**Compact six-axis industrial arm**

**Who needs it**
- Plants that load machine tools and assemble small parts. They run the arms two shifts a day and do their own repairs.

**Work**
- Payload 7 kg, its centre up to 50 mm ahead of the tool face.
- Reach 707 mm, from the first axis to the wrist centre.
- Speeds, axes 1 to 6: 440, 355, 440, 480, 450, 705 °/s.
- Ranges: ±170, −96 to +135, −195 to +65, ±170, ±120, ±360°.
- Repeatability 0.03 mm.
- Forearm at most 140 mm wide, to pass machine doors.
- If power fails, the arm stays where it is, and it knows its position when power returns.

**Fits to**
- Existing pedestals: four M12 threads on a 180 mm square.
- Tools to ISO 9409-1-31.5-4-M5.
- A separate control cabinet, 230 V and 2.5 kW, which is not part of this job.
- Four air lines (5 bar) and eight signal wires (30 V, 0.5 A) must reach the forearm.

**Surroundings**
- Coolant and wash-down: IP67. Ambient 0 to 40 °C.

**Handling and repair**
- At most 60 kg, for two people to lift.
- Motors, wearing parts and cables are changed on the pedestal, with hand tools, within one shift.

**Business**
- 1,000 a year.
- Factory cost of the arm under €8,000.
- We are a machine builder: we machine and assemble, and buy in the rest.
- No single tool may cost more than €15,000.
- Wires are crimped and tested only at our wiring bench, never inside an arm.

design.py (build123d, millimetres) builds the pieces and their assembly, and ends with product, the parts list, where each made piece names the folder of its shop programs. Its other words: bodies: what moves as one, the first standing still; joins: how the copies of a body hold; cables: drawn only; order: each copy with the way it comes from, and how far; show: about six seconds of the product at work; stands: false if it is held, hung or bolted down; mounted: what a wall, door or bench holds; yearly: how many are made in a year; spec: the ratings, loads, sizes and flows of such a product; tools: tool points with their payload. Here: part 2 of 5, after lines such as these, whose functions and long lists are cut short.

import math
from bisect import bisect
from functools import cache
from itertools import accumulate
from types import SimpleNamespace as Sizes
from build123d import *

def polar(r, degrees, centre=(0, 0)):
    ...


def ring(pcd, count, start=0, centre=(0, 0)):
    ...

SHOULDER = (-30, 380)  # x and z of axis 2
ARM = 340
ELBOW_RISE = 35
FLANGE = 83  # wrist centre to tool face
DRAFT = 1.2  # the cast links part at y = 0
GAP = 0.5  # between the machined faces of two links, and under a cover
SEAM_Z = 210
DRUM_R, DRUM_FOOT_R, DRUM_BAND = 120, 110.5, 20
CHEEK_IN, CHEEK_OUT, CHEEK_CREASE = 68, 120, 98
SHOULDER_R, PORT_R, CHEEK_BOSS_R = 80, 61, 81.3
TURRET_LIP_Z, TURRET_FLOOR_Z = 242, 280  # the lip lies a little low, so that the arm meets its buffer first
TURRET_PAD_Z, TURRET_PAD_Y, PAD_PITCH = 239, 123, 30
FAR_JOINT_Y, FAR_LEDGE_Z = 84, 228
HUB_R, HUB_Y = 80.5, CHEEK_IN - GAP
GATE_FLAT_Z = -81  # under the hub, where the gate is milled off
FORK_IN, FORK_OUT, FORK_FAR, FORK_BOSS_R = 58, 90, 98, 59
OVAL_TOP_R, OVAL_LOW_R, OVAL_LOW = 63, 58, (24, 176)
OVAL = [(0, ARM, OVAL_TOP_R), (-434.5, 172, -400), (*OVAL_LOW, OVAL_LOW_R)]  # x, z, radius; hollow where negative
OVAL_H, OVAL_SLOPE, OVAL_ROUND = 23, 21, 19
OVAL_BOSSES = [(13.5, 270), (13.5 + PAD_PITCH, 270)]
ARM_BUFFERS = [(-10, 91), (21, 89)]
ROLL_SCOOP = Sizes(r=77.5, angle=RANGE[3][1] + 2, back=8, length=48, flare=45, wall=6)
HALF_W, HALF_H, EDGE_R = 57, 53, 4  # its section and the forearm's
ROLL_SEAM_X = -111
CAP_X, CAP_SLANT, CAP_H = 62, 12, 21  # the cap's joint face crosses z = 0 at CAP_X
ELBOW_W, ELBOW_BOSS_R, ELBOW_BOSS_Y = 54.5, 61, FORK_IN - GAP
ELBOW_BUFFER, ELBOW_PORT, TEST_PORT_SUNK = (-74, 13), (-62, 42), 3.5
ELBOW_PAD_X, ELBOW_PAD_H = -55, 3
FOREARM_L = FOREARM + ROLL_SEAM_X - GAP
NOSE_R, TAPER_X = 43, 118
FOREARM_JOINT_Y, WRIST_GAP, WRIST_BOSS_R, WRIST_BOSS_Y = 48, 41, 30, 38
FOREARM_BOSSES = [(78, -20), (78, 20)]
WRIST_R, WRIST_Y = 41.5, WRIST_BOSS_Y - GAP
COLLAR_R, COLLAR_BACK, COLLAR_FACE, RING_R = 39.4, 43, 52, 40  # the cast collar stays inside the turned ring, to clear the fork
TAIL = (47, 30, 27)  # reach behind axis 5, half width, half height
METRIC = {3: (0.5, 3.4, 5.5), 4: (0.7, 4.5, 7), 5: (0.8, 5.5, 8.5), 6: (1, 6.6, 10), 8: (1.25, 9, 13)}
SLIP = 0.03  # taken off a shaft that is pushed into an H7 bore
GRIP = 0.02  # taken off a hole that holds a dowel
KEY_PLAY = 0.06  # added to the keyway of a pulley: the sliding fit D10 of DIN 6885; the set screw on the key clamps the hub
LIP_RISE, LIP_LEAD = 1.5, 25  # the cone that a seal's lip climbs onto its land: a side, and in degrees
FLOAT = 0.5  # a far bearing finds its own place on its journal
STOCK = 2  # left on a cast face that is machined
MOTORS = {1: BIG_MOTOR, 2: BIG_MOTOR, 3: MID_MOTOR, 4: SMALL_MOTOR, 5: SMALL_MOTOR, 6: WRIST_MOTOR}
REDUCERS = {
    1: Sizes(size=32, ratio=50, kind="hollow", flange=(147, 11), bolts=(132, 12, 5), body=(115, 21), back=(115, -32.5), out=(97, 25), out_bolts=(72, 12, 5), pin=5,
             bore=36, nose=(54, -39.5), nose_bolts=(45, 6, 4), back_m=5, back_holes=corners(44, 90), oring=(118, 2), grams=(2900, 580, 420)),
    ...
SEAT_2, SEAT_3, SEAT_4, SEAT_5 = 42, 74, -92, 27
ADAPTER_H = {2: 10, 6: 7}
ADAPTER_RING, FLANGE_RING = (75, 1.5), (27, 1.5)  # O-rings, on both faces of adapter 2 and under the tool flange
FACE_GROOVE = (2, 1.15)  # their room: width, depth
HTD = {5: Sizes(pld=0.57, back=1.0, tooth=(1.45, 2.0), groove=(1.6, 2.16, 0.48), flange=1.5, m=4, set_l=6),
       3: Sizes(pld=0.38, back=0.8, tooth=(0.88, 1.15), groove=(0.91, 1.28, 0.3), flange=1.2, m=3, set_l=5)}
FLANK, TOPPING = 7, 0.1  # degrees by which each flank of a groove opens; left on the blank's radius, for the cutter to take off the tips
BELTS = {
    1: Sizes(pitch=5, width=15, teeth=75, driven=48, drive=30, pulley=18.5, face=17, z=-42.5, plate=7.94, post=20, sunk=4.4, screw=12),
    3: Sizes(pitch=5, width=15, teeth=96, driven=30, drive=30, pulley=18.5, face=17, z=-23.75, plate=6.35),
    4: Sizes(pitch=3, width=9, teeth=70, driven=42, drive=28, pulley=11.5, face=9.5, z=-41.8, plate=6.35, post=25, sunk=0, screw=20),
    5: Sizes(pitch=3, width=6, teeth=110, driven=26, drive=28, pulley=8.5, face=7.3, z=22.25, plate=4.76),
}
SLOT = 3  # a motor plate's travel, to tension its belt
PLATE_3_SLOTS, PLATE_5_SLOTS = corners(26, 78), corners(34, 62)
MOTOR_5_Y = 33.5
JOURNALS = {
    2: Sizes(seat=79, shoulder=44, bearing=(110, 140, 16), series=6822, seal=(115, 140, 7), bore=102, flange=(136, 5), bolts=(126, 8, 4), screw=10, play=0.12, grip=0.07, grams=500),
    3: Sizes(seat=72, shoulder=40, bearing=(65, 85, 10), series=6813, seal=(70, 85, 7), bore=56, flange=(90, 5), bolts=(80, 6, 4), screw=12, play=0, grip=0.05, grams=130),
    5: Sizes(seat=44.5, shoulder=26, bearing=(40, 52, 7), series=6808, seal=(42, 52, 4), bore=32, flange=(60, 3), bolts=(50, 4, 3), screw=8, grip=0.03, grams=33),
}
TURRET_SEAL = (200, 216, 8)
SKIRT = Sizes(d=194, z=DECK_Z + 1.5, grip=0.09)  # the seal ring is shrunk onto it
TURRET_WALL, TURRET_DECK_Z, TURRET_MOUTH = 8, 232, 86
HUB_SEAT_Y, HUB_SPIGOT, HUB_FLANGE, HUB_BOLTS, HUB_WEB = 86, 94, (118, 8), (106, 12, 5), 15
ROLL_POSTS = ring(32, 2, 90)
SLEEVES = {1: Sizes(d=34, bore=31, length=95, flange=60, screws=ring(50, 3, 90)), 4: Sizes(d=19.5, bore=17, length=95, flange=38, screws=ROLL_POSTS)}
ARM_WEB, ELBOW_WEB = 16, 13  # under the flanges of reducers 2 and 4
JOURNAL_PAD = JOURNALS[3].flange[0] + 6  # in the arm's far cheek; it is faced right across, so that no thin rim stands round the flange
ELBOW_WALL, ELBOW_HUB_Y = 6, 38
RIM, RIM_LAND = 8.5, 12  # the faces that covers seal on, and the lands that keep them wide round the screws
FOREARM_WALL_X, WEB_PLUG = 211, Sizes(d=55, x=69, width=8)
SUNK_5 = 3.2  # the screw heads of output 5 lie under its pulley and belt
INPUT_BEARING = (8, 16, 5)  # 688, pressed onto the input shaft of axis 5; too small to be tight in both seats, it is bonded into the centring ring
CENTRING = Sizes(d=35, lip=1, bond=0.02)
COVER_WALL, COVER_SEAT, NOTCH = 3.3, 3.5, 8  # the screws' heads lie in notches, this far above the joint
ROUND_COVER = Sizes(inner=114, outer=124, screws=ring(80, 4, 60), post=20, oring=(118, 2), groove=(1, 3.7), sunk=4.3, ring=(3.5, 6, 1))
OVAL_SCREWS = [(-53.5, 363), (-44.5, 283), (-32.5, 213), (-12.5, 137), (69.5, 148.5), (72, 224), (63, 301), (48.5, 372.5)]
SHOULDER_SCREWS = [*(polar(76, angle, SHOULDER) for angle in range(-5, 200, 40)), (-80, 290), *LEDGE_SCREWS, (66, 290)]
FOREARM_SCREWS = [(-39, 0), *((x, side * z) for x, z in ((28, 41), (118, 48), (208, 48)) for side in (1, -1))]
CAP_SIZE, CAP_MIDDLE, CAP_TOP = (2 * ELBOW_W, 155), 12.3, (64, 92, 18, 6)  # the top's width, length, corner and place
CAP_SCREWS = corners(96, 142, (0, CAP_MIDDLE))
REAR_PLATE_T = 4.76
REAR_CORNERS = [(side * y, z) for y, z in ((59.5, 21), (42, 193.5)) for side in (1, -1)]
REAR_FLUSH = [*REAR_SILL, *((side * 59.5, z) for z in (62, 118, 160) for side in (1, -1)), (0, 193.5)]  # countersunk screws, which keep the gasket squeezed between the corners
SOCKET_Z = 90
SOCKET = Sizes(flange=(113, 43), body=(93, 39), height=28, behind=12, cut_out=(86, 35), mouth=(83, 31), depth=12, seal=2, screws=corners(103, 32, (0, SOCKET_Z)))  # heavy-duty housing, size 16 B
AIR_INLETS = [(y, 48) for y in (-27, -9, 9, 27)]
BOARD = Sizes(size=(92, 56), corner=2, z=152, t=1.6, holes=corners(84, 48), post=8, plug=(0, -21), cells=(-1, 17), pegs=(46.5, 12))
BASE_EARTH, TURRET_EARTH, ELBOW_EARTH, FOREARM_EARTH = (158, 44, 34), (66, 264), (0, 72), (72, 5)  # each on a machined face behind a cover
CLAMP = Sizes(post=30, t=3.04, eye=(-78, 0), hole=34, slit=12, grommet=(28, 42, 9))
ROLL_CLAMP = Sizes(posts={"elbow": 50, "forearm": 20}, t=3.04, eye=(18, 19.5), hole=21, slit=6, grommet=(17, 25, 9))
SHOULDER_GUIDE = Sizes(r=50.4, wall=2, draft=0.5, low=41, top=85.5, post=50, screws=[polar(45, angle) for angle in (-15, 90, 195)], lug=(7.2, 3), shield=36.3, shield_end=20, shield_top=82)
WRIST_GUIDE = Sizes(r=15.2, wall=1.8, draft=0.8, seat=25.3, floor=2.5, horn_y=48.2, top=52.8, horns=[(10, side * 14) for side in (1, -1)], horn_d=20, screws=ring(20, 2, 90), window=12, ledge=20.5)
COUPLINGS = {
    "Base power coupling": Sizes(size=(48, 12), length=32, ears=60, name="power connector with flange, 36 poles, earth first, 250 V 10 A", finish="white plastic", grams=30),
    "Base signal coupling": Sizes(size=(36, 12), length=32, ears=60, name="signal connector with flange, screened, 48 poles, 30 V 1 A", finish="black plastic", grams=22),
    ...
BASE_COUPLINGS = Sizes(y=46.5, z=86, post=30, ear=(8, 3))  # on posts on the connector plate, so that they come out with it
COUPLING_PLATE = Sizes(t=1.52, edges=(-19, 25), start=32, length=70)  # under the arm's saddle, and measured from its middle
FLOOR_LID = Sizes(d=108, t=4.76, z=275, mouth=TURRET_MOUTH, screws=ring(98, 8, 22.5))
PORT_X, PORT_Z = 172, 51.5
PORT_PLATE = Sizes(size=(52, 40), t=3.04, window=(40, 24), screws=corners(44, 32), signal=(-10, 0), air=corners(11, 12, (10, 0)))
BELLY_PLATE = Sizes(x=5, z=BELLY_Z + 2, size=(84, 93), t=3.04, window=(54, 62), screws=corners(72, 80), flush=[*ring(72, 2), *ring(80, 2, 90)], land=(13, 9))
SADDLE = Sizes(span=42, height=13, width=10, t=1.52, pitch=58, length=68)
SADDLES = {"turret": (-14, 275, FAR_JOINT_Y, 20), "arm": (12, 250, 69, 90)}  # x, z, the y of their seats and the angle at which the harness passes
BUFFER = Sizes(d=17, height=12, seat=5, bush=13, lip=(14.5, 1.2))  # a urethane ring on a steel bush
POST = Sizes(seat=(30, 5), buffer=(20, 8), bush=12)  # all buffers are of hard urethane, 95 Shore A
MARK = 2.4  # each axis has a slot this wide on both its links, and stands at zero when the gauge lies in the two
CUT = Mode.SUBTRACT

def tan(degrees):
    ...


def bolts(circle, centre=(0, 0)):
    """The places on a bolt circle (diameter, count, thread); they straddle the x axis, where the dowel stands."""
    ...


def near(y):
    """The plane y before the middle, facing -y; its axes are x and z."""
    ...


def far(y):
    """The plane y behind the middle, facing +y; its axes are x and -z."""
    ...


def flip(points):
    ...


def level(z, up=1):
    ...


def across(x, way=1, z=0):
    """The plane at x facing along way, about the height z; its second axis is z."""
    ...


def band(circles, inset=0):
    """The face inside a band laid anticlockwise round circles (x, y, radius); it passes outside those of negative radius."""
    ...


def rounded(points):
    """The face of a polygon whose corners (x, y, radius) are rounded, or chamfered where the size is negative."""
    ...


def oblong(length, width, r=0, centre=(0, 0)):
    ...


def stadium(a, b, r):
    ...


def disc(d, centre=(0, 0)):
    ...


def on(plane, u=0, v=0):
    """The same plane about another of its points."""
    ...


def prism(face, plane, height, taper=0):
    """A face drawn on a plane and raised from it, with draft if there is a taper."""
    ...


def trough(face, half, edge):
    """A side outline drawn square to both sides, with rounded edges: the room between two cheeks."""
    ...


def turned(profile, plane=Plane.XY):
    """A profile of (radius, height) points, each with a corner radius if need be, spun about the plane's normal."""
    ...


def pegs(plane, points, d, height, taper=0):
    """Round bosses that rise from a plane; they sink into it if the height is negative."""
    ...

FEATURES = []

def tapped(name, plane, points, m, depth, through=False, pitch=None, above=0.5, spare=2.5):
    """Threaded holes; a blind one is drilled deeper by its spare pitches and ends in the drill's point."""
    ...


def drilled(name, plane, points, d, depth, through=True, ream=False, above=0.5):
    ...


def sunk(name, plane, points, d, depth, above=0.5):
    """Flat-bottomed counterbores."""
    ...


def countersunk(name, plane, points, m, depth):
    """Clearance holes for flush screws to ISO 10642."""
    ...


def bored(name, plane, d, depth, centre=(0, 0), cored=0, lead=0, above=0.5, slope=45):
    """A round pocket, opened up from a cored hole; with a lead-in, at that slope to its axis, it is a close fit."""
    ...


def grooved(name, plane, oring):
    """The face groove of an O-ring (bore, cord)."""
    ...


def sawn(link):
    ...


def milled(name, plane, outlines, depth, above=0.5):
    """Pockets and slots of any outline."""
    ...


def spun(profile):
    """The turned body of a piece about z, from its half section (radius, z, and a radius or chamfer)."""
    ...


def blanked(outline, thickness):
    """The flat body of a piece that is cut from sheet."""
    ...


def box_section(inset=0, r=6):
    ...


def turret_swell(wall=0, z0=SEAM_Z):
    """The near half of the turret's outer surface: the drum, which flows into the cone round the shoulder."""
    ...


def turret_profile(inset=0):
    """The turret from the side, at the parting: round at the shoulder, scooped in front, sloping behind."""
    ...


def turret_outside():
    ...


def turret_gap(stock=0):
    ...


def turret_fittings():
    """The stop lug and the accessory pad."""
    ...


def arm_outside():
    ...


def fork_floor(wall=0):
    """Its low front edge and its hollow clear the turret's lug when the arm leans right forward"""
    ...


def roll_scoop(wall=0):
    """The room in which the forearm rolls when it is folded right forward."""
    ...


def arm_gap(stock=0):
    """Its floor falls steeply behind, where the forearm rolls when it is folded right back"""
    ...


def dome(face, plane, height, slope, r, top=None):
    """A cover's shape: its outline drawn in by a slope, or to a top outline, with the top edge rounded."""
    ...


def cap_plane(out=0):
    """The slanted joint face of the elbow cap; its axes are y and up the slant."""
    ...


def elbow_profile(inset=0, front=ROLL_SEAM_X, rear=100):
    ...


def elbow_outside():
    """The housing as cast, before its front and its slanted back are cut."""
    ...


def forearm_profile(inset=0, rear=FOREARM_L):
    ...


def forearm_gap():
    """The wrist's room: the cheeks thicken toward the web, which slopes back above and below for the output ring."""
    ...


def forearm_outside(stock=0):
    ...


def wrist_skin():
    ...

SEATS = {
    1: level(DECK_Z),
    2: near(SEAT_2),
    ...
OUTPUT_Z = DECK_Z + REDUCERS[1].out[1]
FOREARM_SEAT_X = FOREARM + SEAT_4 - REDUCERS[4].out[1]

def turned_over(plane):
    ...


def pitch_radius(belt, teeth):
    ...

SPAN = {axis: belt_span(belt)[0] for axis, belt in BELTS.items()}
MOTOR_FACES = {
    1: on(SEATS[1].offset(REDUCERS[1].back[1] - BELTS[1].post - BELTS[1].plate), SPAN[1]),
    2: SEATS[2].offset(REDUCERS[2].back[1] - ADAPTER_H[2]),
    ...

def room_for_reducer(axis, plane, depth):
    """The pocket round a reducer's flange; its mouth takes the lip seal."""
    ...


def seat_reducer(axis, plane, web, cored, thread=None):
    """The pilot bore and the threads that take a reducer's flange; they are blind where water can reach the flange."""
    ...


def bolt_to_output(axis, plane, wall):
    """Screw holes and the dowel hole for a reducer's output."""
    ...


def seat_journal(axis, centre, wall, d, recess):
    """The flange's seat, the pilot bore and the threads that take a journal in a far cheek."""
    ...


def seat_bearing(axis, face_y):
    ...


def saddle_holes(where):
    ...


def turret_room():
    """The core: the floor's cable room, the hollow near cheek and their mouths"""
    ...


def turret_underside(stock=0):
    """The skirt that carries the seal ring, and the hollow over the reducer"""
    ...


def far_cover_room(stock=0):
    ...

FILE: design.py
def make_turret():
    unit, (skirt, hollow) = REDUCERS[1], turret_underside()
    with BuildPart() as turret:
        add(turret_outside())
        add([turret_gap(), far_cover_room()], mode=CUT)
        add(turret_fittings())
        split(bisect_by=level(SEAM_Z), keep=Keep.TOP)
        add(skirt)
        add(hollow, mode=CUT)
        add(turret_room(), mode=CUT)
        add(pegs(far(CHEEK_IN - 8), flip([SHOULDER]), JOURNALS[2].seal[0] - 2 * STOCK, 36), mode=CUT)
        bored("room for the reducer", level(OUTPUT_Z - 5, -1), unit.body[0] + 5, 2)
        bored("pilot of output 1", level(OUTPUT_Z - 3, -1), unit.out[0], 3, lead=0.5)
        bored("sleeve hole", level(OUTPUT_Z, -1), SLEEVES[1].d + 0.2, TURRET_DECK_Z + STOCK - OUTPUT_Z + 1, cored=SLEEVES[1].d - 2 * STOCK)
        bolt_to_output(1, level(OUTPUT_Z, -1), TURRET_DECK_Z + STOCK - OUTPUT_Z)
        tapped("sleeve", level(OUTPUT_Z, -1), flip(SLEEVES[1].screws), 3, TURRET_DECK_Z + STOCK - OUTPUT_Z, through=True)
        bored("seat of the lid", level(TURRET_FLOOR_Z), FLOOR_LID.d + 2, TURRET_FLOOR_Z - FLOOR_LID.z, cored=TURRET_MOUTH - 2 * STOCK)
        bored("mouth", level(FLOOR_LID.z), TURRET_MOUTH, 13, cored=TURRET_MOUTH - 2 * STOCK)
        bored("face for the output screws", level(TURRET_DECK_Z + STOCK), TURRET_MOUTH - 2, STOCK, cored=SLEEVES[1].d)
        tapped("lid", level(FLOOR_LID.z), FLOOR_LID.screws, 3, 7.5)
        bored("port of the round cover", near(CHEEK_OUT - 0.3), 2 * PORT_R, 12, SHOULDER, cored=2 * (PORT_R - STOCK), lead=1, slope=30)
        bored("seat of the hub", near(HUB_SEAT_Y + STOCK), HUB_FLANGE[0] + 2, STOCK, SHOULDER, cored=HUB_SPIGOT - 2 * STOCK)
        bored("pilot of the hub", near(HUB_SEAT_Y), HUB_SPIGOT, HUB_SEAT_Y - CHEEK_IN + 1, SHOULDER, cored=HUB_SPIGOT - 2 * STOCK, lead=0.5)
        tapped("hub flange", near(HUB_SEAT_Y), bolts(HUB_BOLTS, SHOULDER), HUB_BOLTS[2], 9.5)
        tapped("accessory pad", near(TURRET_PAD_Y), [(side * PAD_PITCH / 2, TURRET_PAD_Z) for side in (1, -1)], 4, 7)
        milled("zero slot", near(DRUM_R), [stadium((-3, SEAM_Z - 3), (-3, SEAM_Z + 8), MARK / 2)], 2.5)
        seat_journal(2, SHOULDER, JOURNALS[2].seat - CHEEK_IN, JOURNALS[2].flange[0] + 1, FAR_JOINT_Y - JOURNALS[2].seat)
        tapped("far cover", far(FAR_JOINT_Y), flip(SHOULDER_SCREWS), 3, 7)
        tapped("cable saddle", far(FAR_JOINT_Y), saddle_holes("turret"), 3, 7)
        tapped("earth screw", far(FAR_JOINT_Y), flip([TURRET_EARTH]), 4, 9, through=True)
        milled("shoulder zero slot", across(SHOULDER[0] - HUB_R, -1, SHOULDER[1]), [stadium((CHEEK_IN - 2, 0), (CHEEK_IN + 7, 0), MARK / 2)], 2)
    return turret.part


@cache
def arm_room():
    """The core: hub, neck, motor room and both cheeks' trays"""
    unit, journal, motor = REDUCERS[2], JOURNALS[2], MOTORS[3]
    pocket, hole, seat = unit.flange[0] / 2 + 0.5 - STOCK, unit.back[0] / 2 - STOCK, journal.bearing[1] / 2 - STOCK
    web, shoulder = ARM_WEB - SEAT_2, journal.shoulder - 6
    with BuildPart() as room:
        add(trough(rounded([(-30, 40), (75, 40), (75, 188, 20), *fork_floor(6.5)[:0:-1], (-30, 149, 20)]), 54, 14))
        add(pegs(near(-web), [(0, 0)], 2 * HUB_R, 40) + pegs(far(shoulder), [(0, 0)], 2 * HUB_R, 40), mode=CUT)
        add(turned([(0, -HUB_Y - 8), (pocket, -HUB_Y - 8), (pocket, -SEAT_2 - STOCK, 2), (hole, -SEAT_2 - STOCK), (hole, web), (HUB_R - 6.5, web, 5), (HUB_R - 6.5, shoulder, 5), (seat - 4, shoulder),
                    (seat - 4, journal.shoulder + STOCK), (seat, journal.shoulder + STOCK), (seat, HUB_Y + 8), (0, HUB_Y + 8)], far(0)))
        add(prism(band(OVAL, RIM + STOCK), near(SEAT_3 + STOCK), FORK_OUT - SEAT_3 + 6))
        add(prism(oblong(62, 46, 10, (14, 253)), near(FORK_IN + 8), 12))
        add(prism(oblong(motor.frame + 16, motor.frame + 6, 11, (4, 0)), MOTOR_FACES[3].offset(-30), 34))
        add(prism(band(OVAL, RIM), near(-FORK_FAR - 8), FORK_FAR - FORK_IN + 1))
        add(pegs(far(FORK_FAR + 8), flip(OVAL_SCREWS), RIM_LAND, -18), mode=CUT)
        add(roll_scoop(ROLL_SCOOP.wall), mode=CUT)
        add(prism(oblong(78, 72, 26, (OVAL_LOW[0] + 5, -OVAL_LOW[1] + 4)), far(40), 30))
        add(pegs(far(FORK_IN + 6), [(0, -ARM)], JOURNAL_PAD, JOURNALS[3].seat + STOCK - FORK_IN - 6, 8), mode=CUT)
        add(prism(oblong(SADDLE.length + 8, SADDLE.width + 8, 4, flip([SADDLES["arm"][:2]])[0]), far(FORK_IN + 6), SADDLES["arm"][2] + STOCK - FORK_IN - 6), mode=CUT)
        add(pegs(near(FORK_IN - 8), [(0, ARM)], REDUCERS[3].body[0] - 2 * STOCK, 30) + pegs(far(FORK_IN - 8), [(0, -ARM)], JOURNALS[3].seal[0] - 2 * STOCK, 30))
    return room.part


def make_upper_arm():
    plate_seat = MOTOR_FACES[3]
    x, z, y, _ = SADDLES["arm"]
    with BuildPart() as arm:
        add(arm_outside())
        add(arm_gap(), mode=CUT)
        add(arm_room(), mode=CUT)
        split(bisect_by=level(GATE_FLAT_Z), keep=Keep.TOP)
        room_for_reducer(2, near(HUB_Y), HUB_Y - SEAT_2)
        seat_reducer(2, SEATS[2], ARM_WEB, REDUCERS[2].back[0] - 2 * STOCK, 10.3)
        tapped("buffers", near(HUB_Y), ARM_BUFFERS, 6, 9)
        bored("room for reducer 3", near(FORK_OUT), REDUCERS[3].flange[0] + 1, FORK_OUT - SEAT_3, (0, ARM), cored=REDUCERS[3].body[0] - 2 * STOCK)
        seat_reducer(3, turned_over(SEATS[3]), SEAT_3 - FORK_IN, REDUCERS[3].body[0] - 2 * STOCK, 9.2)
        bored("seat of motor plate 3", near(FORK_OUT), 2 * (OVAL_LOW_R - RIM), FORK_OUT - SEAT_3, OVAL_LOW, cored=MOTORS[3].frame)
        tapped("motor plate 3", plate_seat, PLATE_3_SLOTS, 4, 7.5)
        tapped("near cover", near(FORK_OUT), OVAL_SCREWS, 3, 7)
        bored("far hub face", far(HUB_Y + STOCK), 2 * HUB_R + 6, STOCK, cored=JOURNALS[2].bearing[1] - 2 * STOCK)
        seat_bearing(2, HUB_Y)
        seat_journal(3, (0, ARM), JOURNALS[3].seat - FORK_IN, JOURNAL_PAD + 2, STOCK)
        milled("seat of the cable saddle", far(y + STOCK), [oblong(SADDLE.length + 10, SADDLE.width + 10, 6, (x, -z))], STOCK)
        tapped("cable saddle", far(y), saddle_holes("arm"), 3, 6)
        tapped("far cover", far(FORK_FAR), flip(OVAL_SCREWS), 3, 7)
        milled("shoulder zero slot", across(-HUB_R, -1), [stadium((HUB_Y - 6, 0), (HUB_Y + 4, 0), MARK / 2)], 2)
        sawn("upper arm")
    return arm.part


BELLY_AT = on(level(BELLY_PLATE.z, -1), BELLY_PLATE.x)
BELLY_SCREWS = BELLY_PLATE.screws + BELLY_PLATE.flush

@cache
def elbow_room():
    """The core: the motor's room behind the bulkhead, with the bosses of axis 3 standing into it"""
    unit, journal = REDUCERS[4], JOURNALS[3]
    inner, seat = ELBOW_W - ELBOW_WALL, journal.bearing[1] / 2 - STOCK
    pocket, hole = unit.flange[0] / 2 + 0.5 - STOCK, unit.back[0] / 2 - STOCK
    with BuildPart() as room:
        add(trough(elbow_profile(ELBOW_WALL, SEAT_4 + 9, 105), inner, 5))
        add(pegs(SEATS[4], [(0, 0)], unit.flange[0] + 5, -ELBOW_WEB), mode=CUT)
        add(turned([(0, ELBOW_HUB_Y - STOCK), (35, ELBOW_HUB_Y - STOCK), (40, 40.5), (48, 40.5), (52, inner + 1), (0, inner + 1)], near(0)), mode=CUT)
        add(turned([(0, journal.shoulder - 4), (seat + 7, journal.shoulder - 4), (seat + 9, inner + 1), (0, inner + 1)], far(0)), mode=CUT)
        add(pegs(near(inner + 1), [ELBOW_PORT, ELBOW_BUFFER], 22, -6, 15), mode=CUT)
        for ends in ((ELBOW_PORT, (SEAT_4 + 6, ELBOW_PORT[1])), (ELBOW_BUFFER, (-44, 8))):  # ribs through which the bulkhead feeds the port's boss and the hub
            add(prism(stadium(*ends, 8), near(inner + 1), -5.5, 15), mode=CUT)
        add(pegs(cap_plane(STOCK), CAP_SCREWS, 17, -18, 8), mode=CUT)
        add(pegs(BELLY_AT, BELLY_SCREWS, BELLY_PLATE.land[0], -BELLY_PLATE.land[1], 15), mode=CUT)
        add(prism(stadium(ELBOW_EARTH, (0, ELBOW_EARTH[1] + 20), 7), cap_plane(STOCK), -18), mode=CUT)
        add(turned([(0, -ELBOW_WEB - 3), (hole, -ELBOW_WEB - 3), (hole, STOCK), (pocket, STOCK, 2), (pocket, 30), (0, 30)], SEATS[4]))
        add(turned([(0, 30), (seat - 1.5, 30), (seat - 1.5, journal.shoulder + STOCK), (seat, journal.shoulder + STOCK), (seat, ELBOW_BOSS_Y + 8), (0, ELBOW_BOSS_Y + 8)], far(0)))
        add(turned([(0, 30), (17, 30), (17, 48), (33, 48), (34, 51.5), (42, 51.5), (43, ELBOW_BOSS_Y + 8), (0, ELBOW_BOSS_Y + 8)], near(0)))
    return room.part


def make_elbow_housing():
    unit = REDUCERS[3]
    output_y = SEAT_3 - unit.out[1]
    with BuildPart() as housing:
        add(elbow_outside())
        add(elbow_room(), mode=CUT)
        split(bisect_by=cap_plane(), keep=Keep.BOTTOM)
        split(bisect_by=across(ROLL_SEAM_X), keep=Keep.TOP)
        bored("room for reducer 3", near(ELBOW_BOSS_Y), unit.body[0] + 2, ELBOW_BOSS_Y - output_y - 3.5, cored=60)
        bored("seat of the seal", near(ELBOW_BOSS_Y), *unit.seal[1:], cored=unit.body[0], lead=0.5)
        bored("pilot of output 3", near(output_y + 3.5), unit.out[0], 3.5, cored=34, lead=0.5)
        bolt_to_output(3, Plane((0, -output_y, 0), (1, 0, 0), (0, -1, 0)), output_y - ELBOW_HUB_Y + STOCK)
        tapped("buffer", near(ELBOW_BOSS_Y), [ELBOW_BUFFER], 6, 8.6)
        sunk("test port", near(ELBOW_W), [ELBOW_PORT], 17, TEST_PORT_SUNK)
        tapped("test port", near(ELBOW_W - TEST_PORT_SUNK), [ELBOW_PORT], 6, 8, through=True)
        milled("zero slot", near(ELBOW_BOSS_Y), [stadium((0, ELBOW_BOSS_R), (0, ELBOW_BOSS_R + 11), MARK / 2)], 2)
        seat_bearing(3, ELBOW_BOSS_Y)
        sunk("output 3 screw seats", far(STOCK - ELBOW_HUB_Y), bolts(unit.out_bolts), 12, STOCK)
        room_for_reducer(4, SEATS[4].offset(SEAT_4 - ROLL_SEAM_X), SEAT_4 - ROLL_SEAM_X)
        seat_reducer(4, SEATS[4], ELBOW_WEB, REDUCERS[4].back[0] - 2 * STOCK, 9)
        tapped("accessory pad", level(ELBOW_RISE + HALF_H + ELBOW_PAD_H), [(ELBOW_PAD_X, side * PAD_PITCH / 2) for side in (1, -1)], 4, 5)
        milled("roll zero slot", level(ELBOW_RISE + HALF_H + 0.6), [stadium((ROLL_SEAM_X - 4, 0), (ROLL_SEAM_X + 6, 0), MARK / 2)], 2)
        milled("seat of the belly plate", BELLY_AT.offset(4), [oblong(BELLY_PLATE.size[0] + 1, BELLY_PLATE.size[1] + 1, 6)], 4)
        milled("window under motor 4", BELLY_AT, [oblong(*BELLY_PLATE.window, 8)], ELBOW_WALL - 1)
        tapped("belly plate", BELLY_AT, BELLY_SCREWS, 3, 5.5)
        tapped("cap", cap_plane(), CAP_SCREWS, 3, 7)
        tapped("earth screw", cap_plane(), [ELBOW_EARTH], 4, 8)
    return housing.part


def forearm_window(inset=RIM):
    top = HALF_H - inset
    return rounded([(86, -top + 3, 4), (TAPER_X, -top), (FOREARM_WALL_X - STOCK, -top, 4), (FOREARM_WALL_X - STOCK, top, 4), (TAPER_X, top), (86, top - 3, 4), (78, 20, 10), (78, -20, 10)])


@cache
def forearm_room():
    """The core: open from side to side, with the ledge of motor 5 on the near side"""
    frame = MOTORS[5].frame
    pad = PORT_X - PORT_PLATE.size[0] / 2 - 3  # where the pad under the port plate starts; it runs on into the back wall, which feeds it
    with BuildPart() as room:
        add(prism(forearm_window(), near(-FOREARM_JOINT_Y - 8), 2 * FOREARM_JOINT_Y + 16))
        add([land for side in (near, far) for land in pegs(side(FOREARM_JOINT_Y + 8), FOREARM_SCREWS, RIM_LAND, -16)], mode=CUT)
        add(prism(oblong(90, 2 * HALF_H, 0, (SPAN[5] - 13, 0)), near(MOTOR_5_Y - 6), 6 + STOCK), mode=CUT)
        add(prism(oblong(frame + 12, frame + 4, 4, (SPAN[5] + 2, 0)), near(MOTOR_5_Y - 8), 12))
        add(prism(oblong(FOREARM_WALL_X + 6 - pad, PORT_PLATE.size[1] + 6, 6, ((FOREARM_WALL_X + 6 + pad) / 2, 0)), level(HALF_H - RIM + 1, -1), 3.5, 15), mode=CUT)
        add(pegs(across(50), [(0, 0)], WEB_PLUG.d - 2 * STOCK, 32))
        add(prism(oblong(*PORT_PLATE.window, 6, (PORT_X, 0)), level(HALF_H - 12), 20))
    return room.part


def make_forearm():
    unit, sleeve = REDUCERS[4], SLEEVES[4]
    back = Plane((FOREARM_L, 0, 0), (0, 0, -1), (1, 0, 0))
    seat, wall, floor = back.offset(FOREARM_SEAT_X - FOREARM_L), FOREARM_SEAT_X - FOREARM_WALL_X + STOCK, JOURNALS[5].seat
    with BuildPart() as forearm:
        add(forearm_outside())
        split(bisect_by=across(FOREARM_L), keep=Keep.BOTTOM)
        add([forearm_gap(), forearm_room()], mode=CUT)
        bored("pilot of output 4", back, unit.out[0], FOREARM_L - FOREARM_SEAT_X, lead=0.5)
        bored("sleeve hole", seat, sleeve.d + 0.2, wall + 1)
        bolt_to_output(4, seat, wall)
        tapped("sleeve", seat, sleeve.screws, 3, wall, through=True)
        bored("web plug", across(WEB_PLUG.x - 9, -1), WEB_PLUG.d, WEB_PLUG.width + 9, cored=WEB_PLUG.d - 2 * STOCK)
        bored("way of the output screws", across(WEB_PLUG.x + WEB_PLUG.width, -1), WEB_PLUG.d - 1.4, 8, cored=WEB_PLUG.d - 2 * STOCK)
        for side in (near, far):
            milled("face for the output screws", side(FOREARM_JOINT_Y), [oblong(24, 76, 9, (FOREARM_WALL_X - 12, 0))], FOREARM_JOINT_Y + 0.5)
            tapped("cover", side(FOREARM_JOINT_Y), FOREARM_SCREWS, 3, 4.8, spare=1.6)
        milled("belt way", near(FOREARM_JOINT_Y), [band([(0, 0, 29), (100, 0, 25)])], FOREARM_JOINT_Y - floor)
        bored("centring ring", near(floor), CENTRING.d, floor - WRIST_BOSS_Y + STOCK + 1, lead=0.5)
        bolt_to_output(5, near(floor), floor - WRIST_BOSS_Y + STOCK)
        sunk("output 5 screw heads", near(floor), bolts(REDUCERS[5].out_bolts), 6, SUNK_5)
        milled("seat of motor plate 5", near(MOTOR_5_Y + STOCK), [oblong(60, 80, 8, (SPAN[5], 0))], STOCK)
        tapped("motor plate 5", MOTOR_FACES[5], PLATE_5_SLOTS, 3, 6, through=True)
        milled("cable way", far(FOREARM_JOINT_Y), [stadium((20, 0), (100, 0), 12)], FOREARM_JOINT_Y - floor)
        tapped("earth screw", far(floor), flip([FOREARM_EARTH]), 4, 8)
        bored("seat of the journal", far(FOREARM_JOINT_Y), JOURNALS[5].flange[0] + 1, FOREARM_JOINT_Y - floor)
        bored("pilot of the journal", far(floor), JOURNALS[5].seal[0], floor - WRIST_BOSS_Y + STOCK + 1, lead=0.5)
        tapped("journal flange", far(floor), bolts(JOURNALS[5].bolts), 3, floor - WRIST_BOSS_Y + STOCK, through=True)
        milled("seat of the port plate", level(HALF_H + 1), [oblong(PORT_PLATE.size[0] + 1, PORT_PLATE.size[1] + 1, 4, (PORT_X, 0))], HALF_H + 1 - PORT_Z)
        tapped("port plate", on(level(PORT_Z), PORT_X), PORT_PLATE.screws, 3, 5.3)
        milled("roll zero slot", level(HALF_H + 0.6), [stadium((FOREARM_L - 6, 0), (FOREARM_L + 4, 0), MARK / 2)], 2)
        sawn("forearm")
    return forearm.part


@cache
def wrist_room():
    """The core: the room of motor 6 and the mouths on both sides; the motor's outlets pass between the two ledges of the cable guide"""
    unit, journal, half, guide = REDUCERS[5], JOURNALS[5], MOTORS[6].frame / 2 + 2, WRIST_GUIDE
    pocket, hole, seat = unit.flange[0] / 2 + 0.5 - STOCK, unit.back[0] / 2 - STOCK, journal.bearing[1] / 2 - STOCK
    with BuildPart() as room:
        add(prism(oblong(2 * half + 1, 2 * half, 4, (-1, 0)), across(TAIL[0] - 5, -1), TAIL[0] - 5 + COLLAR_FACE - 10))
        add(pegs(across(10 - COLLAR_FACE + 2, -1), [(0, 0)], REDUCERS[6].back[0] - 2 * STOCK, 20))
        add(turned([(0, -WRIST_Y - 8), (pocket, -WRIST_Y - 8), (pocket, -SEAT_5 - STOCK), (hole, -SEAT_5 - STOCK), (hole, journal.shoulder - 4, 4), (seat - 1, journal.shoulder - 4),
                    (seat - 1, journal.shoulder + STOCK), (seat, journal.shoulder + STOCK), (seat, WRIST_Y + 8), (0, WRIST_Y + 8)], far(0)))
        add([prism(oblong(2 * hole + 2, hole, 2, (0, side * (guide.window + 1 + hole) / 2)), far(guide.ledge), journal.shoulder + STOCK - guide.ledge) for side in (1, -1)], mode=CUT)
    return room.part


def make_wrist_body():
    unit, guide, cast = REDUCERS[5], WRIST_GUIDE, JOURNALS[5].shoulder + STOCK
    with BuildPart() as wrist:
        add(wrist_skin())
        add(wrist_room(), mode=CUT)
        room_for_reducer(5, near(WRIST_Y), WRIST_Y - SEAT_5)
        seat_reducer(5, SEATS[5], 7, unit.back[0] - 2 * STOCK, 7)
        seat_bearing(5, WRIST_Y)
        bored("seat of the cable guide", far(cast), JOURNALS[5].bearing[1] - 5, cast - guide.seat, cored=guide.window)
        tapped("cable guide", far(guide.seat), guide.screws, 3, guide.seat - guide.ledge, through=True)
        bored("pilot of reducer 6", SEATS[6], REDUCERS[6].back[0], 13, cored=REDUCERS[6].back[0] - 2 * STOCK, lead=0.5)
        tapped("output ring", SEATS[6], bolts(REDUCERS[6].bolts), 3, 7)
        tapped("calibration holes", level(WRIST_R - 0.2), [(0, -15), (12, -15)], 3, 4.5, above=1.5)
        drilled("pin holes", level(COLLAR_R + 0.3), [(-37, side * 6) for side in (1, -1)], 2, 3, through=False)
        sawn("wrist")
    return wrist.part


# ======== Cast covers; each is drawn with its joint face on z = 0


def outward(outline, point):
    """The unit step from a point near an outline toward that outline."""
    edge = outline.outer_wire().closest_points(Vertex(*point, 0))[0]
    return (edge - Vector(point)).normalized()


def notches(outline, points, width=NOTCH):
    """Slots for the screws' heads, open to the cover's edge."""
    return [stadium(p, tuple(Vector(p) + outward(outline, p) * 9)[:2], width / 2) for p in points]


def screw_lands(outline, points):
    """The metal round each notch, which runs out into the wall."""
    return [stadium(p, tuple(Vector(p) + outward(outline, p) * 12)[:2], NOTCH / 2 + 3.5) for p in points]


def screw_down(outline, points, height):
    drilled("screw holes", level(0, -1), flip(points), METRIC[3][1], COVER_SEAT)
    milled("notches for the screws", level(height), notches(outline, points), height - COVER_SEAT)


@cache
def oval_dome():
    return dome(band(OVAL), level(0), OVAL_H, OVAL_SLOPE, OVAL_ROUND)


def near_oval_outside():
    with BuildPart() as outside:
        add(oval_dome())
        add(pegs(level(OVAL_H - 1), OVAL_BOSSES, 14, 4.5, 10))
        fillet(outside.edges(Select.NEW), 2)
    return outside.part


@cache
def oval_cover_room(bosses=False):
    with BuildPart() as room:
        add(dome(band(OVAL, COVER_WALL + 0.7), level(0), OVAL_H - COVER_WALL, OVAL_SLOPE, OVAL_ROUND - COVER_WALL - 1))
        if bosses:
            add(pegs(level(OVAL_H - COVER_WALL + 1), OVAL_BOSSES, 12, -3.3, 20), mode=CUT)
        add([prism(land, level(-1), OVAL_H, -2) for land in screw_lands(band(OVAL), OVAL_SCREWS)], mode=CUT)
    return room.part


def make_near_oval_cover():
    with BuildPart() as cover:
        add(near_oval_outside())
        add(oval_cover_room(True), mode=CUT)
        screw_down(band(OVAL), OVAL_SCREWS, OVAL_H)
        tapped("accessory bosses", level(OVAL_H + 3.5), OVAL_BOSSES, 4, 5)
    return cover.part


def make_far_oval_cover():
    with BuildPart() as cover:
        add(oval_dome().mirror(Plane.XZ))
        add(oval_cover_room().mirror(Plane.XZ), mode=CUT)
        screw_down(band(OVAL).mirror(Plane.XZ), flip(OVAL_SCREWS), OVAL_H)
    return cover.part


FOREARM_COVER_H = HALF_W + GAP - FOREARM_JOINT_Y - GAP
PULLEYS_5, PULLEY_ROOM = [(0, 0), (SPAN[5], 0)], 38  # over them the cover's inside is milled, 1.2 clear


@cache
def forearm_cover_outside():
    with BuildPart() as outside:
        add(prism(forearm_profile(), level(0), FOREARM_COVER_H, 2))
        fillet([e for e in outside.faces().sort_by(Axis.Z)[-1].edges() if e.center().X < FOREARM_L - 5], EDGE_R)
        add(pegs(level(FOREARM_COVER_H - 1), FOREARM_BOSSES, 13, 4, 12))
        fillet(outside.edges(Select.NEW), 2)
    return outside.part


@cache
def forearm_cover_room():
    with BuildPart() as room:
        add(dome(forearm_profile(4.5, FOREARM_L - 4.5), level(0), FOREARM_COVER_H - COVER_WALL, 4, 2))
        add([prism(land, level(-1), FOREARM_COVER_H, -3) for land in screw_lands(forearm_profile(), FOREARM_SCREWS)], mode=CUT)
        add(pegs(level(FOREARM_COVER_H - COVER_WALL + 1), FOREARM_BOSSES, 11, -4.3, 15), mode=CUT)  # they keep the accessory threads blind
        add(pegs(level(FOREARM_COVER_H - COVER_WALL + 1), PULLEYS_5, PULLEY_ROOM - 1, -2.2, 15), mode=CUT)
    return room.part


def make_forearm_cover():
    with BuildPart() as cover:
        add(forearm_cover_outside())
        add(forearm_cover_room(), mode=CUT)
        screw_down(forearm_profile(), FOREARM_SCREWS, FOREARM_COVER_H)
        tapped("accessory bosses", level(FOREARM_COVER_H + 3), FOREARM_BOSSES, 4, 5)
        for centre in PULLEYS_5:
            bored("room for a pulley", level(FOREARM_COVER_H - COVER_WALL - 1.2, -1), PULLEY_ROOM, 1.7, centre)
    return cover.part


def cap_outline(inset=0):
    return oblong(CAP_SIZE[0] - 2 * inset, CAP_SIZE[1] - 2 * inset, EDGE_R + inset, (0, CAP_MIDDLE))


def cap_dome(wall=0):
    """Sections that draw in from the joint to the flat top along an arc."""
    foot, sections = (*CAP_SIZE, EDGE_R + wall, CAP_MIDDLE), []
    for angle in range(15, 86, 14):
        (run, rise), (run0, rise0), (run1, rise1) = (polar(1, a) for a in (angle, 15, 85))
        width, length, r, middle = (a + (b - a) * (run0 - run) / (run0 - run1) for a, b in zip(foot, CAP_TOP))
        inset = 1.4 * wall * run
        sections.append(level((CAP_H - wall) * (rise - rise0) / (rise1 - rise0)) * oblong(width - 2 * inset, length - 2 * inset, r, (0, middle)).outer_wire())
    return Solid.make_loft(sections)


@cache
def elbow_cap_room():
    with BuildPart() as room:
        add(cap_dome(COVER_WALL))
        add([prism(land, level(-1), CAP_H, -2) for land in screw_lands(cap_outline(), CAP_SCREWS)], mode=CUT)
    return room.part


def make_elbow_cap():
    with BuildPart() as cap:
        add(cap_dome())
        add(elbow_cap_room(), mode=CUT)
        screw_down(cap_outline(), CAP_SCREWS, CAP_H)
    return cap.part


SHOULDER_COVER_AT = far(FAR_JOINT_Y + GAP)


def below_ledge(rise):
    """What the shoulder cover leaves to the turret; its face is drafted."""
    return Solid.make_box(300, 60, 80, Plane((-150, -FAR_LEDGE_Z - rise, 0), (1, 0, 0), (0, -tan(DRAFT), 1)).offset(-10))


@cache
def shoulder_cover_outside():
    """The far cheek's share of the turret's skin."""
    with BuildPart() as outside:
        add(SHOULDER_COVER_AT.to_local_coords(turret_outside()))
        split(bisect_by=level(0), keep=Keep.TOP)
        add(below_ledge(0.4), mode=CUT)
    return outside.part


@cache
def shoulder_outline():
    return shoulder_cover_outside().faces().sort_by(Axis.Z)[0]


@cache
def shoulder_cover_room():
    wall = 4
    with BuildPart() as room:
        add(turret_swell(wall))
        add(prism(turret_profile(wall + 0.5), near(0), CHEEK_OUT + 1, DRAFT), mode=Mode.INTERSECT)
    with BuildPart() as hollow:
        add(SHOULDER_COVER_AT.to_local_coords(room.part.mirror(Plane.XZ)))
        split(bisect_by=level(0), keep=Keep.TOP)
        add(below_ledge(0.4 + wall), mode=CUT)
        add([prism(land, level(-4), 45, -1.5) for land in screw_lands(shoulder_outline(), flip(SHOULDER_SCREWS))], mode=CUT)
    return hollow.part


def make_far_shoulder_cover():
    with BuildPart() as cover:
        add(shoulder_cover_outside())
        add(shoulder_cover_room(), mode=CUT)
        screw_down(shoulder_outline(), flip(SHOULDER_SCREWS), CHEEK_OUT - FAR_JOINT_Y)
    return cover.part


# ======== Turned pieces


def make_round_cover():
    r, height, (bore, cord) = PORT_R - 0.2, ROUND_COVER.outer - ROUND_COVER.inner, ROUND_COVER.oring
    root, (z0, z1), head = PORT_R - 0.8 * cord, ROUND_COVER.groove, ROUND_COVER.sunk
    with BuildPart() as cover:
        spun([(0, 0), (r, 0, -0.5), (r, z0), (root, z0), (root, z1), (r, z1), (r, 5.5), (r - 11, height, 20), (0, height)])
        sunk("screw heads", level(height), ROUND_COVER.screws, 6.5, head)
        drilled("screw holes", level(height - head), ROUND_COVER.screws, METRIC[3][1], height - head)
    return cover.part


def make_shoulder_hub():
    """Ties reducer 2's output, on z = 0, to the turret's near cheek; the oil screw is reached through it"""
    unit = REDUCERS[2]
    seat = HUB_SEAT_Y - SEAT_2 - unit.out[1]
    top, pilot, spigot = seat + HUB_FLANGE[1], (unit.recess[0] - SLIP) / 2, (HUB_SPIGOT - SLIP) / 2
    with BuildPart() as hub:
        spun([(16, -2.5, -0.5), (pilot, -2.5, -0.5), (pilot, 0), (spigot, 0, -0.5), (spigot, seat), (HUB_FLANGE[0] / 2, seat, -0.5), (HUB_FLANGE[0] / 2, top, -0.5), (27, top, -0.5), (27, 8), (16, 8)])
        sunk("output screw heads", level(top), bolts(unit.out_bolts), 11, top - HUB_WEB)
        drilled("output screws", level(HUB_WEB), bolts(unit.out_bolts), METRIC[6][1], HUB_WEB)
        drilled("output dowel", level(top), [(unit.out_bolts[0] / 2, 0)], unit.pin - GRIP, top, ream=True)
        drilled("flange screws", level(top), bolts(HUB_BOLTS), METRIC[5][1], HUB_FLANGE[1])
        tapped("posts of the cover", level(top), ROUND_COVER.screws, 3, 9)
    return hub.part


def journal_lands(axis):
    """The ground diameters, for the bearing and for the seal: radius, the z of both ends, and the slopes that lead on and off."""
    sizes = JOURNALS[axis]
    seat, land, tip = (sizes.bearing[0] - 0.01) / 2, (sizes.seal[0] - SLIP) / 2, sizes.shoulder - sizes.seat
    step, rise = tip + sizes.bearing[2] + FLOAT, min(land - seat, LIP_RISE)
    return (seat, tip + 0.5, step, 45, 90 if rise == LIP_RISE else -LIP_LEAD), (land, step + rise / tan(LIP_LEAD), 0, LIP_LEAD, 90)


def journal(axis):
    """A hollow journal with its flange's seat on z = 0; the seal's land is hardened"""
    sizes, ((seat, _, step, _, off), (land, cone, *_)) = JOURNALS[axis], journal_lands(axis)
    bore, rim, tip, top = sizes.bore / 2, sizes.flange[0] / 2, sizes.shoulder - sizes.seat, sizes.flange[1]
    shoulder = [(land - LIP_RISE, step)] if off == 90 else []
    with BuildPart() as part:
        spun([(bore, tip, -0.8), (seat, tip, -0.5), (seat, step), *shoulder, (land, cone), (land, 0), (rim, 0, -0.3), (rim, top, -0.3), (bore, top, 1.5)])
        if axis == 5:  # the cable guide turns close over these screws
            countersunk("flange screws", level(top), bolts(sizes.bolts), sizes.bolts[2], top)
        else:
            drilled("flange screws", level(top), bolts(sizes.bolts), METRIC[sizes.bolts[2]][1], top)
    return part.part


SEAL_RING_LAND = (TURRET_SEAL[0] - SLIP) / 2, LIP_RISE / tan(LIP_LEAD), SEAM_Z - SKIRT.z  # its radius and the z of both ends


def make_seal_ring():
    """The hard, ground land for the lip seal of axis 1; z = 0 is its lower end"""
    (r, cone, top), bore = SEAL_RING_LAND, SKIRT.d / 2
    with BuildPart() as part:
        spun([(bore, 0), (r - LIP_RISE, 0), (r, cone), (r, top), (bore, top, -0.5)])
    return part.part


def make_shoulder_journal():
    return journal(2)


def make_elbow_journal():
    return journal(3)


def make_wrist_journal():
    return journal(5)


def motor_holes(motor):
    return ring(motor.pcd, motor.screws, 45)


def adapter(axis):
    """Between a motor's face, on z = 0, and the back of its reducer"""
    unit, motor, height = REDUCERS[axis], MOTORS[axis], ADAPTER_H[axis]
    rim, spigot, head = unit.back[0] / 2 - 0.3, (unit.back_recess - SLIP) / 2, unit.back_m + 0.2
    with BuildPart() as part:
        spun([(motor.pilot / 2, 0, -0.5), (rim, 0, -0.5), (rim, height, -0.5), (spigot, height), (spigot, height + 1.2, -0.3), (motor.pilot / 2, height + 1.2, -0.3)])
        sunk("screw heads", level(0, -1), unit.back_holes, METRIC[unit.back_m][2] + 0.5, head)
        drilled("screws to the reducer", level(head, -1), unit.back_holes, METRIC[unit.back_m][1], height - head)
        tapped("motor", level(0, -1), flip(motor_holes(motor)), motor.m, height, through=True)
        if hasattr(unit, "oil"):
            grooved("O-ring groove for the motor", level(0, -1), ADAPTER_RING)
            grooved("O-ring groove for the reducer", level(height), ADAPTER_RING)
        if axis == 2:
            tapped("posts of the cable guide", level(0, -1), flip(SHOULDER_GUIDE.screws), 3, 6.8)
    return part.part


def make_shoulder_motor_adapter():
    return adapter(2)


def make_wrist_motor_adapter():
    return adapter(6)


RING_H = 13


def make_output_ring():
    unit = REDUCERS[6]
    with BuildPart() as part:
        spun([(unit.body[0] / 2, 0, -0.5), (RING_R, 0, -0.3), (RING_R, RING_H, -0.5), (unit.body[0] / 2, RING_H, -0.3)])
        drilled("screws", level(RING_H), bolts(unit.bolts), METRIC[3][1], RING_H)
        milled("zero slot", level(RING_H), [stadium((0, RING_R - 5.5), (0, RING_R + 4), MARK / 2)], 2)
    return part.part


TOOL_FACE = Sizes(disc=(62, 5), pilot=40, recess=(20, 6), pcd=31.5, m=5, pin=5)  # ISO 9409-1-31.5-4-M5


def make_tool_flange():
    unit, face = REDUCERS[6], TOOL_FACE
    top, spigot, rim, pilot, recess = FLANGE - COLLAR_FACE - unit.out[1], (unit.recess[0] - SLIP) / 2, face.disc[0] / 2, (face.pilot - 0.02) / 2, face.recess[0] / 2
    low = FACE_GROOVE[1] - unit.recess[1]  # it squeezes the O-ring that keeps the grease in
    with BuildPart() as flange:
        spun([(0, low), (spigot, low, -0.3), (spigot, 0), (rim, 0, -0.3), (rim, face.disc[1], -0.5), (pilot, face.disc[1]), (pilot, top, -0.5), (recess, top, -0.5), (recess, top - face.recess[1]), (0, top - face.recess[1])])
        drilled("output screws", level(face.disc[1]), bolts(unit.out_bolts), METRIC[3][1], face.disc[1])
        drilled("output dowel", level(face.disc[1]), [(unit.out_bolts[0] / 2, 0)], unit.pin - GRIP, face.disc[1], ream=True)
        tapped("tool threads", level(top), ring(face.pcd, 4, 45), face.m, 8)
        drilled("tool pin", level(top), [(0, -face.pcd / 2)], face.pin, 7, through=False, ream=True)
        milled("zero slot", level(face.disc[1]), [stadium((0, rim - 3), (0, rim + 4), MARK / 2)], 2)
    return flange.part


CHEEK_5 = JOURNALS[5].seat - SEAT_5  # on the axis of reducer 5: the outside of the near cheek, and where the input shaft's bearing starts
BEARING_5 = CHEEK_5 - CENTRING.lip - INPUT_BEARING[2]

def make_centring_ring():
    """Slides into the near cheek, centres output 5, is screwed to it and carries the input shaft's bearing; z is the reducer's"""
    unit, top = REDUCERS[5], CHEEK_5
    r, spigot, seat, face = (CENTRING.d - SLIP) / 2, (unit.recess[0] - SLIP) / 2, (INPUT_BEARING[1] + CENTRING.bond) / 2, unit.out[1]
    low, lip = face - unit.recess[1] + 0.3, top - CENTRING.lip
    with BuildPart() as part:
        spun([(seat, low, -0.3), (spigot, low, -0.3), (spigot, face), (r, face, -0.5), (r, top, -0.3), (seat - 1, top), (seat - 1, lip), (seat, lip)])
        sunk("screw heads", level(top), bolts(unit.ring_bolts), 6, SUNK_5)
        drilled("screws", level(top - SUNK_5), bolts(unit.ring_bolts), METRIC[3][1], top - SUNK_5 - face)
    return part.part


def make_wrist_input_shaft():
    """Slides into reducer 5 and drives it by a flat; its bearing stops on the collar and its pulley on the shoulder; z is the reducer's"""
    unit, belt, d = REDUCERS[5], BELTS[5], INPUT_BEARING[0]
    (tail, top), low, collar, shoulder = unit.nose, unit.hub - 10, unit.hub + 1, belt.z - belt.pulley / 2
    loose, seat, end = (d - 0.02) / 2, (d + 0.01) / 2, (tail - 0.02) / 2  # f6 in the reducer and the pulley, m5 in the bearing
    with BuildPart() as shaft:
        spun([(0, low), (loose, low, -0.4), (loose, collar), (d / 2 + 1, collar), (d / 2 + 1, BEARING_5), (seat, BEARING_5), (seat, shoulder, -0.3), (end, shoulder), (end, top, -0.4), (0, top)])
        for size, a, b in ((d, low - 2, unit.hub + 0.5), (tail, shoulder + 1, top + 2)):
            milled("flat", across(size / 2), [oblong(2 * d, b - a, 0, (0, (a + b) / 2))], size / 2 - keyway(size, 0))
    return shaft.part


def make_stop_seat():
    """Its neck stands in the buffer and takes the screw's clamping."""
    (d, height), hole = POST.seat, METRIC[8][1] / 2
    top = height + POST.buffer[1]
    with BuildPart() as seat:
        spun([(hole, 0), (d / 2, 0, -0.3), (d / 2, height, -0.8), (POST.bush / 2, height), (POST.bush / 2, top, -0.3), (hole, top)])
    return seat.part


def make_stop_bush():
    """The screw clamps it, and its lip keeps the buffer on"""
    hole, (lip, thick), top = METRIC[6][1] / 2, BUFFER.lip, BUFFER.height
    with BuildPart() as bush:
        spun([(hole, 0), (BUFFER.bush / 2, 0, -0.3), (BUFFER.bush / 2, top - thick), (lip / 2, top - thick), (lip / 2, top), (hole, top)])
        sunk("screw head", level(top), [(0, 0)], METRIC[6][2] + 0.5, top - BUFFER.seat)
    return bush.part


def sleeve(axis):
    """Lines a reducer's turning bore; its flange seats on z = 0"""
    sizes = SLEEVES[axis]
    with BuildPart() as part:
        spun([(sizes.bore / 2, -sizes.length, -0.4), (sizes.d / 2, -sizes.length, -0.3), (sizes.d / 2, 0), (sizes.flange / 2, 0), (sizes.flange / 2, 3, -0.3), (sizes.bore / 2, 3, 1.5)])
        drilled("screws", level(3), sizes.screws, METRIC[3][1], 3)
    return part.part


def make_base_cable_sleeve():
    return sleeve(1)


def make_roll_cable_sleeve():
    return sleeve(4)


def keyway(shaft, key):
    """How far from the axis the top of a DIN 6885 key stands, or the flat on a shaft without one."""
    return shaft / 2 + (0.4 * key if key else -0.5)


def tooth_form(form, tip, teeth):
    """One pitch of an HTD pulley, anticlockwise from the middle of a land to that of the next: land, tip radius, flank and round bottom."""
    bottom, depth, r = form.groove
    middle, along, side = Vector(tip - depth + bottom, 0), Vector(polar(1, FLANK)), Vector(polar(1, FLANK + 90))
    foot = middle + side * (bottom + r)
    centre = foot + along * (math.sqrt(foot.dot(along) ** 2 - foot.length**2 + (tip - r) ** 2) - foot.dot(along))  # of the tip radius
    flank, crest, land = (middle + side * bottom, centre - side * r), centre.normalized() * tip, Vector(polar(tip, 180 / teeth))
    rising = [flank, (flank[1], centre + (centre.normalized() - side).normalized() * r, crest), (crest, (crest + land).normalized() * tip, land)]
    falling = [[Vector(p.X, -p.Y) for p in points[::-1]] for points in rising[::-1]]
    return [(Edge.make_line if len(points) == 2 else Edge.make_three_point_arc)(*points) for points in (*falling, (falling[-1][-1], (tip - depth, 0), flank[0]), *rising)]


def toothed(form, tip, teeth, top, length):
    """Cuts the teeth into a blank, with a land on the x axis."""
    pitch = tooth_form(form, tip, teeth)
    FEATURES.append(Sizes(kind="teeth", name="teeth", plane=level(top), depth=length, count=teeth, pitch=pitch, tip=tip, groove=form.groove))
    outline = Wire([edge.rotate(Axis.Z, (k + 0.5) * 360 / teeth) for k in range(teeth) for edge in pitch])
    add(prism(Face(Wire.make_circle(tip + 1), [outline]), level(top - length), length + 1), mode=CUT)


def pulley_length(axis):
    return HTD[BELTS[axis].pitch].flange + BELTS[axis].face


def pulley(axis, teeth, shaft=0, key=0):
    """An HTD pulley with one flange, on z = 0: on a shaft with a set screw, or bolted to a hollow reducer"""
    belt, unit = BELTS[axis], REDUCERS[axis]
    form, top = HTD[belt.pitch], pulley_length(axis)
    tip = pitch_radius(belt, teeth) - form.pld
    rim = round(tip + 2.5)
    outside = [(rim, 0), (rim, form.flange), (tip + TOPPING, form.flange), (tip + TOPPING, top)]
    with BuildPart() as wheel:
        if shaft:
            spun([(shaft / 2, 0, -0.3), *outside, (shaft / 2, top, -0.3)])
        else:
            seat = belt.z + belt.pulley / 2 - unit.nose[1]  # where the reducer's nose ends
            hub, nose, bore = min(seat - 5, 0), unit.nose[0] / 2, unit.bore / 2
            boss = [(nose, hub, -0.4), (nose + 4, hub, -0.4), (nose + 4, 0)] if hub else [(nose, 0, -0.4)]
            spun([(bore, seat), (nose, seat), *boss, *outside, (bore, top, -0.5)])
            m = unit.nose_bolts[2]
            if belt.sunk:
                sunk("screw heads", level(top), bolts(unit.nose_bolts), METRIC[m][2] + 0.5, belt.sunk)
            drilled("screws to the reducer", level(top - belt.sunk), bolts(unit.nose_bolts), METRIC[m][1], top - belt.sunk - seat)
        toothed(form, tip, teeth, top, belt.face)
        if key:
            with Locations((0, 0, top / 2)):
                Box(keyway(shaft, key) + 0.3, key + KEY_PLAY, top, align=(Align.MIN, Align.CENTER, Align.CENTER), mode=CUT)
        if shaft:
            tapped("set screw", across(tip, 1, set_screw_z(axis)), [(0, 0)], form.m, tip - shaft / 2 + 0.8, through=True)
    return wheel.part


def set_screw_z(axis):
    return pulley_length(axis) - BELTS[axis].face / 2


def motor_pulley(axis):
    return pulley(axis, BELTS[axis].drive, MOTORS[axis].shaft, MOTORS[axis].key)


def make_motor_1_pulley():
    return motor_pulley(1)


def make_reducer_1_pulley():
    return pulley(1, BELTS[1].driven)


def make_elbow_pulley():
    return motor_pulley(3)


def make_motor_4_pulley():
    return motor_pulley(4)


def make_reducer_4_pulley():
    return pulley(4, BELTS[4].driven)


def make_motor_5_pulley():
    return motor_pulley(5)


def make_reducer_5_pulley():
    return pulley(5, BELTS[5].driven, REDUCERS[5].nose[0])


# ======== Pieces cut from sheet


def pierced(outline, *openings):
    return outline.cut(*openings).faces()[0]


def screw_holes(points, m):
    return [disc(METRIC[m][1], p) for p in points]


def plate_slots(axis):
    if axis in (3, 5):
        return PLATE_3_SLOTS if axis == 3 else PLATE_5_SLOTS
    return [(x - SPAN[axis], y) for x, y in REDUCERS[axis].back_holes]


PLATE_SCREW = {1: 5, 3: 4, 4: 4, 5: 3}
SLOT_WIDTH = {5: 5.8, 4: 4.5, 3: 3.4}  # by thread
WASHERS = {5: (5.3, 10, 1), 4: (4.3, 9, 0.8)}  # ISO 7089, on the slots of the aluminium plates


def motor_plate(axis, outline):
    """Carries a belt's motor, whose face is on z = 0, leads its heat away and slides in its slots"""
    motor, t, r = MOTORS[axis], BELTS[axis].plate, SLOT_WIDTH[PLATE_SCREW[axis]] / 2
    slots = [stadium((x - SLOT / 2, y), (x + SLOT / 2, y), r) for x, y in plate_slots(axis)]
    with BuildPart() as plate:
        blanked(pierced(outline, disc(motor.pilot + 0.4), *slots), t)
        tapped("motor", level(t), motor_holes(motor), motor.m, t, through=True)
        if axis == 4:
            tapped("posts of the roll clamp", level(t), [(x - SPAN[4], y) for x, y in ROLL_POSTS], 3, t, through=True)
    return plate.part


def forked(half, width, root):
    """A plate from one half of its outline, which ends at the tip of a fork. The fork stands round a sleeve, so that the drive comes off the harness sideways."""
    half = [*half, (half[-1][0], width / 2, 3), (root, width / 2, width / 2 - 1)]
    return rounded(half + [(x, -y, r) for x, y, r in half[::-1]])


def make_motor_1_plate():
    """Its fork is deep enough to slacken the belt by 30 and lift it over the motor's pulley."""
    back = -SPAN[1]
    return motor_plate(1, forked([(42, 42, 6), (-20, 42, 20), (back + 38, 53, 20), (back - 34, 53, 10)], SLEEVES[1].d + 3, back + SLEEVES[1].d / 2 + 16))


def make_motor_3_plate():
    return motor_plate(3, (disc(95) & oblong(66, 120)).faces()[0])


def make_motor_4_plate():
    back = -SPAN[4]
    return motor_plate(4, forked([(22, 22, 4), (-18, 22, 8), (back + 20, 32.5, 5), (back - 20, 32.5, 5)], SLEEVES[4].d + 2.5, back + SLEEVES[4].d / 2 + SLOT))


def make_motor_5_plate():
    return motor_plate(5, oblong(48, 72, 5))


def clamp_posts():
    return [p for p in REDUCERS[1].back_holes if p[0] < 0]


def open_eye(clamp, angle):
    """The hole for a grommet, slit toward an angle."""
    return disc(clamp.hole, clamp.eye), stadium(clamp.eye, polar(clamp.hole, angle, clamp.eye), clamp.slit / 2)


def make_harness_clamp():
    """Hangs under motor plate 1 and holds the end of the loop of axis 1, whose twist it keeps off the plugs"""
    left, right = clamp_posts()
    outline = band([(*CLAMP.eye, CLAMP.hole / 2 + 8), (*right, 9), (8, 0, -34), (*left, 9)])
    with BuildPart() as plate:
        blanked(pierced(outline, *open_eye(CLAMP, 180), *screw_holes(clamp_posts(), PLATE_SCREW[1])), CLAMP.t)
    return plate.part


def make_elbow_clamp():
    """Stands behind motor plate 4 and holds the harness between the loops of axes 3 and 4"""
    outline = band([(*ROLL_CLAMP.eye, ROLL_CLAMP.hole / 2 + 5), (*ROLL_POSTS[0], 5), (0, 0, -10.5), (*ROLL_POSTS[1], 5), (14, -12, 5)])
    with BuildPart() as plate:
        blanked(pierced(outline, *open_eye(ROLL_CLAMP, 45), *screw_holes(ROLL_POSTS, 3)), ROLL_CLAMP.t)
    return plate.part


def make_coupling_plate():
    """Lies under the arm's saddle; the couplings of the forearm's harness are tied to its tongue"""
    (left, right), end, x, y = COUPLING_PLATE.edges, COUPLING_PLATE.length, SADDLE.length / 2, SADDLE.width / 2
    outline = rounded([(x, -y, 2), (x, y, 2), (right, y, 2), (right, end, 3), (left, end, 3), (left, y, 2), (-x, y, 2), (-x, -y, 2)])
    with BuildPart() as plate:
        blanked(pierced(outline, *screw_holes(ring(SADDLE.pitch, 2), 3)), COUPLING_PLATE.t)
    return plate.part


def make_roll_clamp():
    """Holds the forearm's end of the loop of axis 4, so that it pulls on no plug"""
    middle = (0, 0, ROLL_CLAMP.hole / 2 + 5)
    outline = band([middle, (*ROLL_POSTS[0], 5), middle, (*ROLL_POSTS[1], 5)])
    with BuildPart() as plate:
        blanked(pierced(outline, disc(ROLL_CLAMP.hole), *screw_holes(ROLL_POSTS, 3)), ROLL_CLAMP.t)
    return plate.part


def coupling_posts(side):
    """On the connector plate, for the coupling on one side."""
    return ring(COUPLINGS["Base power coupling"].ears, 2, 90, (side * BASE_COUPLINGS.y, BASE_COUPLINGS.z))


def make_connector_plate():
    """Of steel, to press its gasket evenly from screw to screw. Drawn as seen from behind: x is the robot's y, y its z."""
    with BuildPart() as plate:
        blanked(pierced(box_section(0.5), oblong(*SOCKET.cut_out, 3, (0, SOCKET_Z)), *screw_holes(REAR_CORNERS, 3)), REAR_PLATE_T)
        countersunk("flush screws", level(REAR_PLATE_T), REAR_FLUSH, 3, REAR_PLATE_T)
        tapped("coupling posts", level(REAR_PLATE_T), coupling_posts(1) + coupling_posts(-1), 3, REAR_PLATE_T, through=True)
        tapped("connector", level(REAR_PLATE_T), SOCKET.screws, 4, REAR_PLATE_T, through=True)
        tapped("air inlets", level(REAR_PLATE_T), AIR_INLETS, 8, REAR_PLATE_T, through=True, pitch=1)
        tapped("board posts", level(REAR_PLATE_T), [(x, BOARD.z + y) for x, y in BOARD.holes], 3, REAR_PLATE_T, through=True)
    return plate.part


def make_port_plate():
    with BuildPart() as plate:
        blanked(pierced(oblong(*PORT_PLATE.size, 3.5), *screw_holes(PORT_PLATE.screws, 3)), PORT_PLATE.t)
        tapped("signal socket", level(PORT_PLATE.t), [PORT_PLATE.signal], 12, PORT_PLATE.t, through=True, pitch=1)
        tapped("air ports", level(PORT_PLATE.t), PORT_PLATE.air, 6, PORT_PLATE.t, through=True, pitch=0.75)
    return plate.part
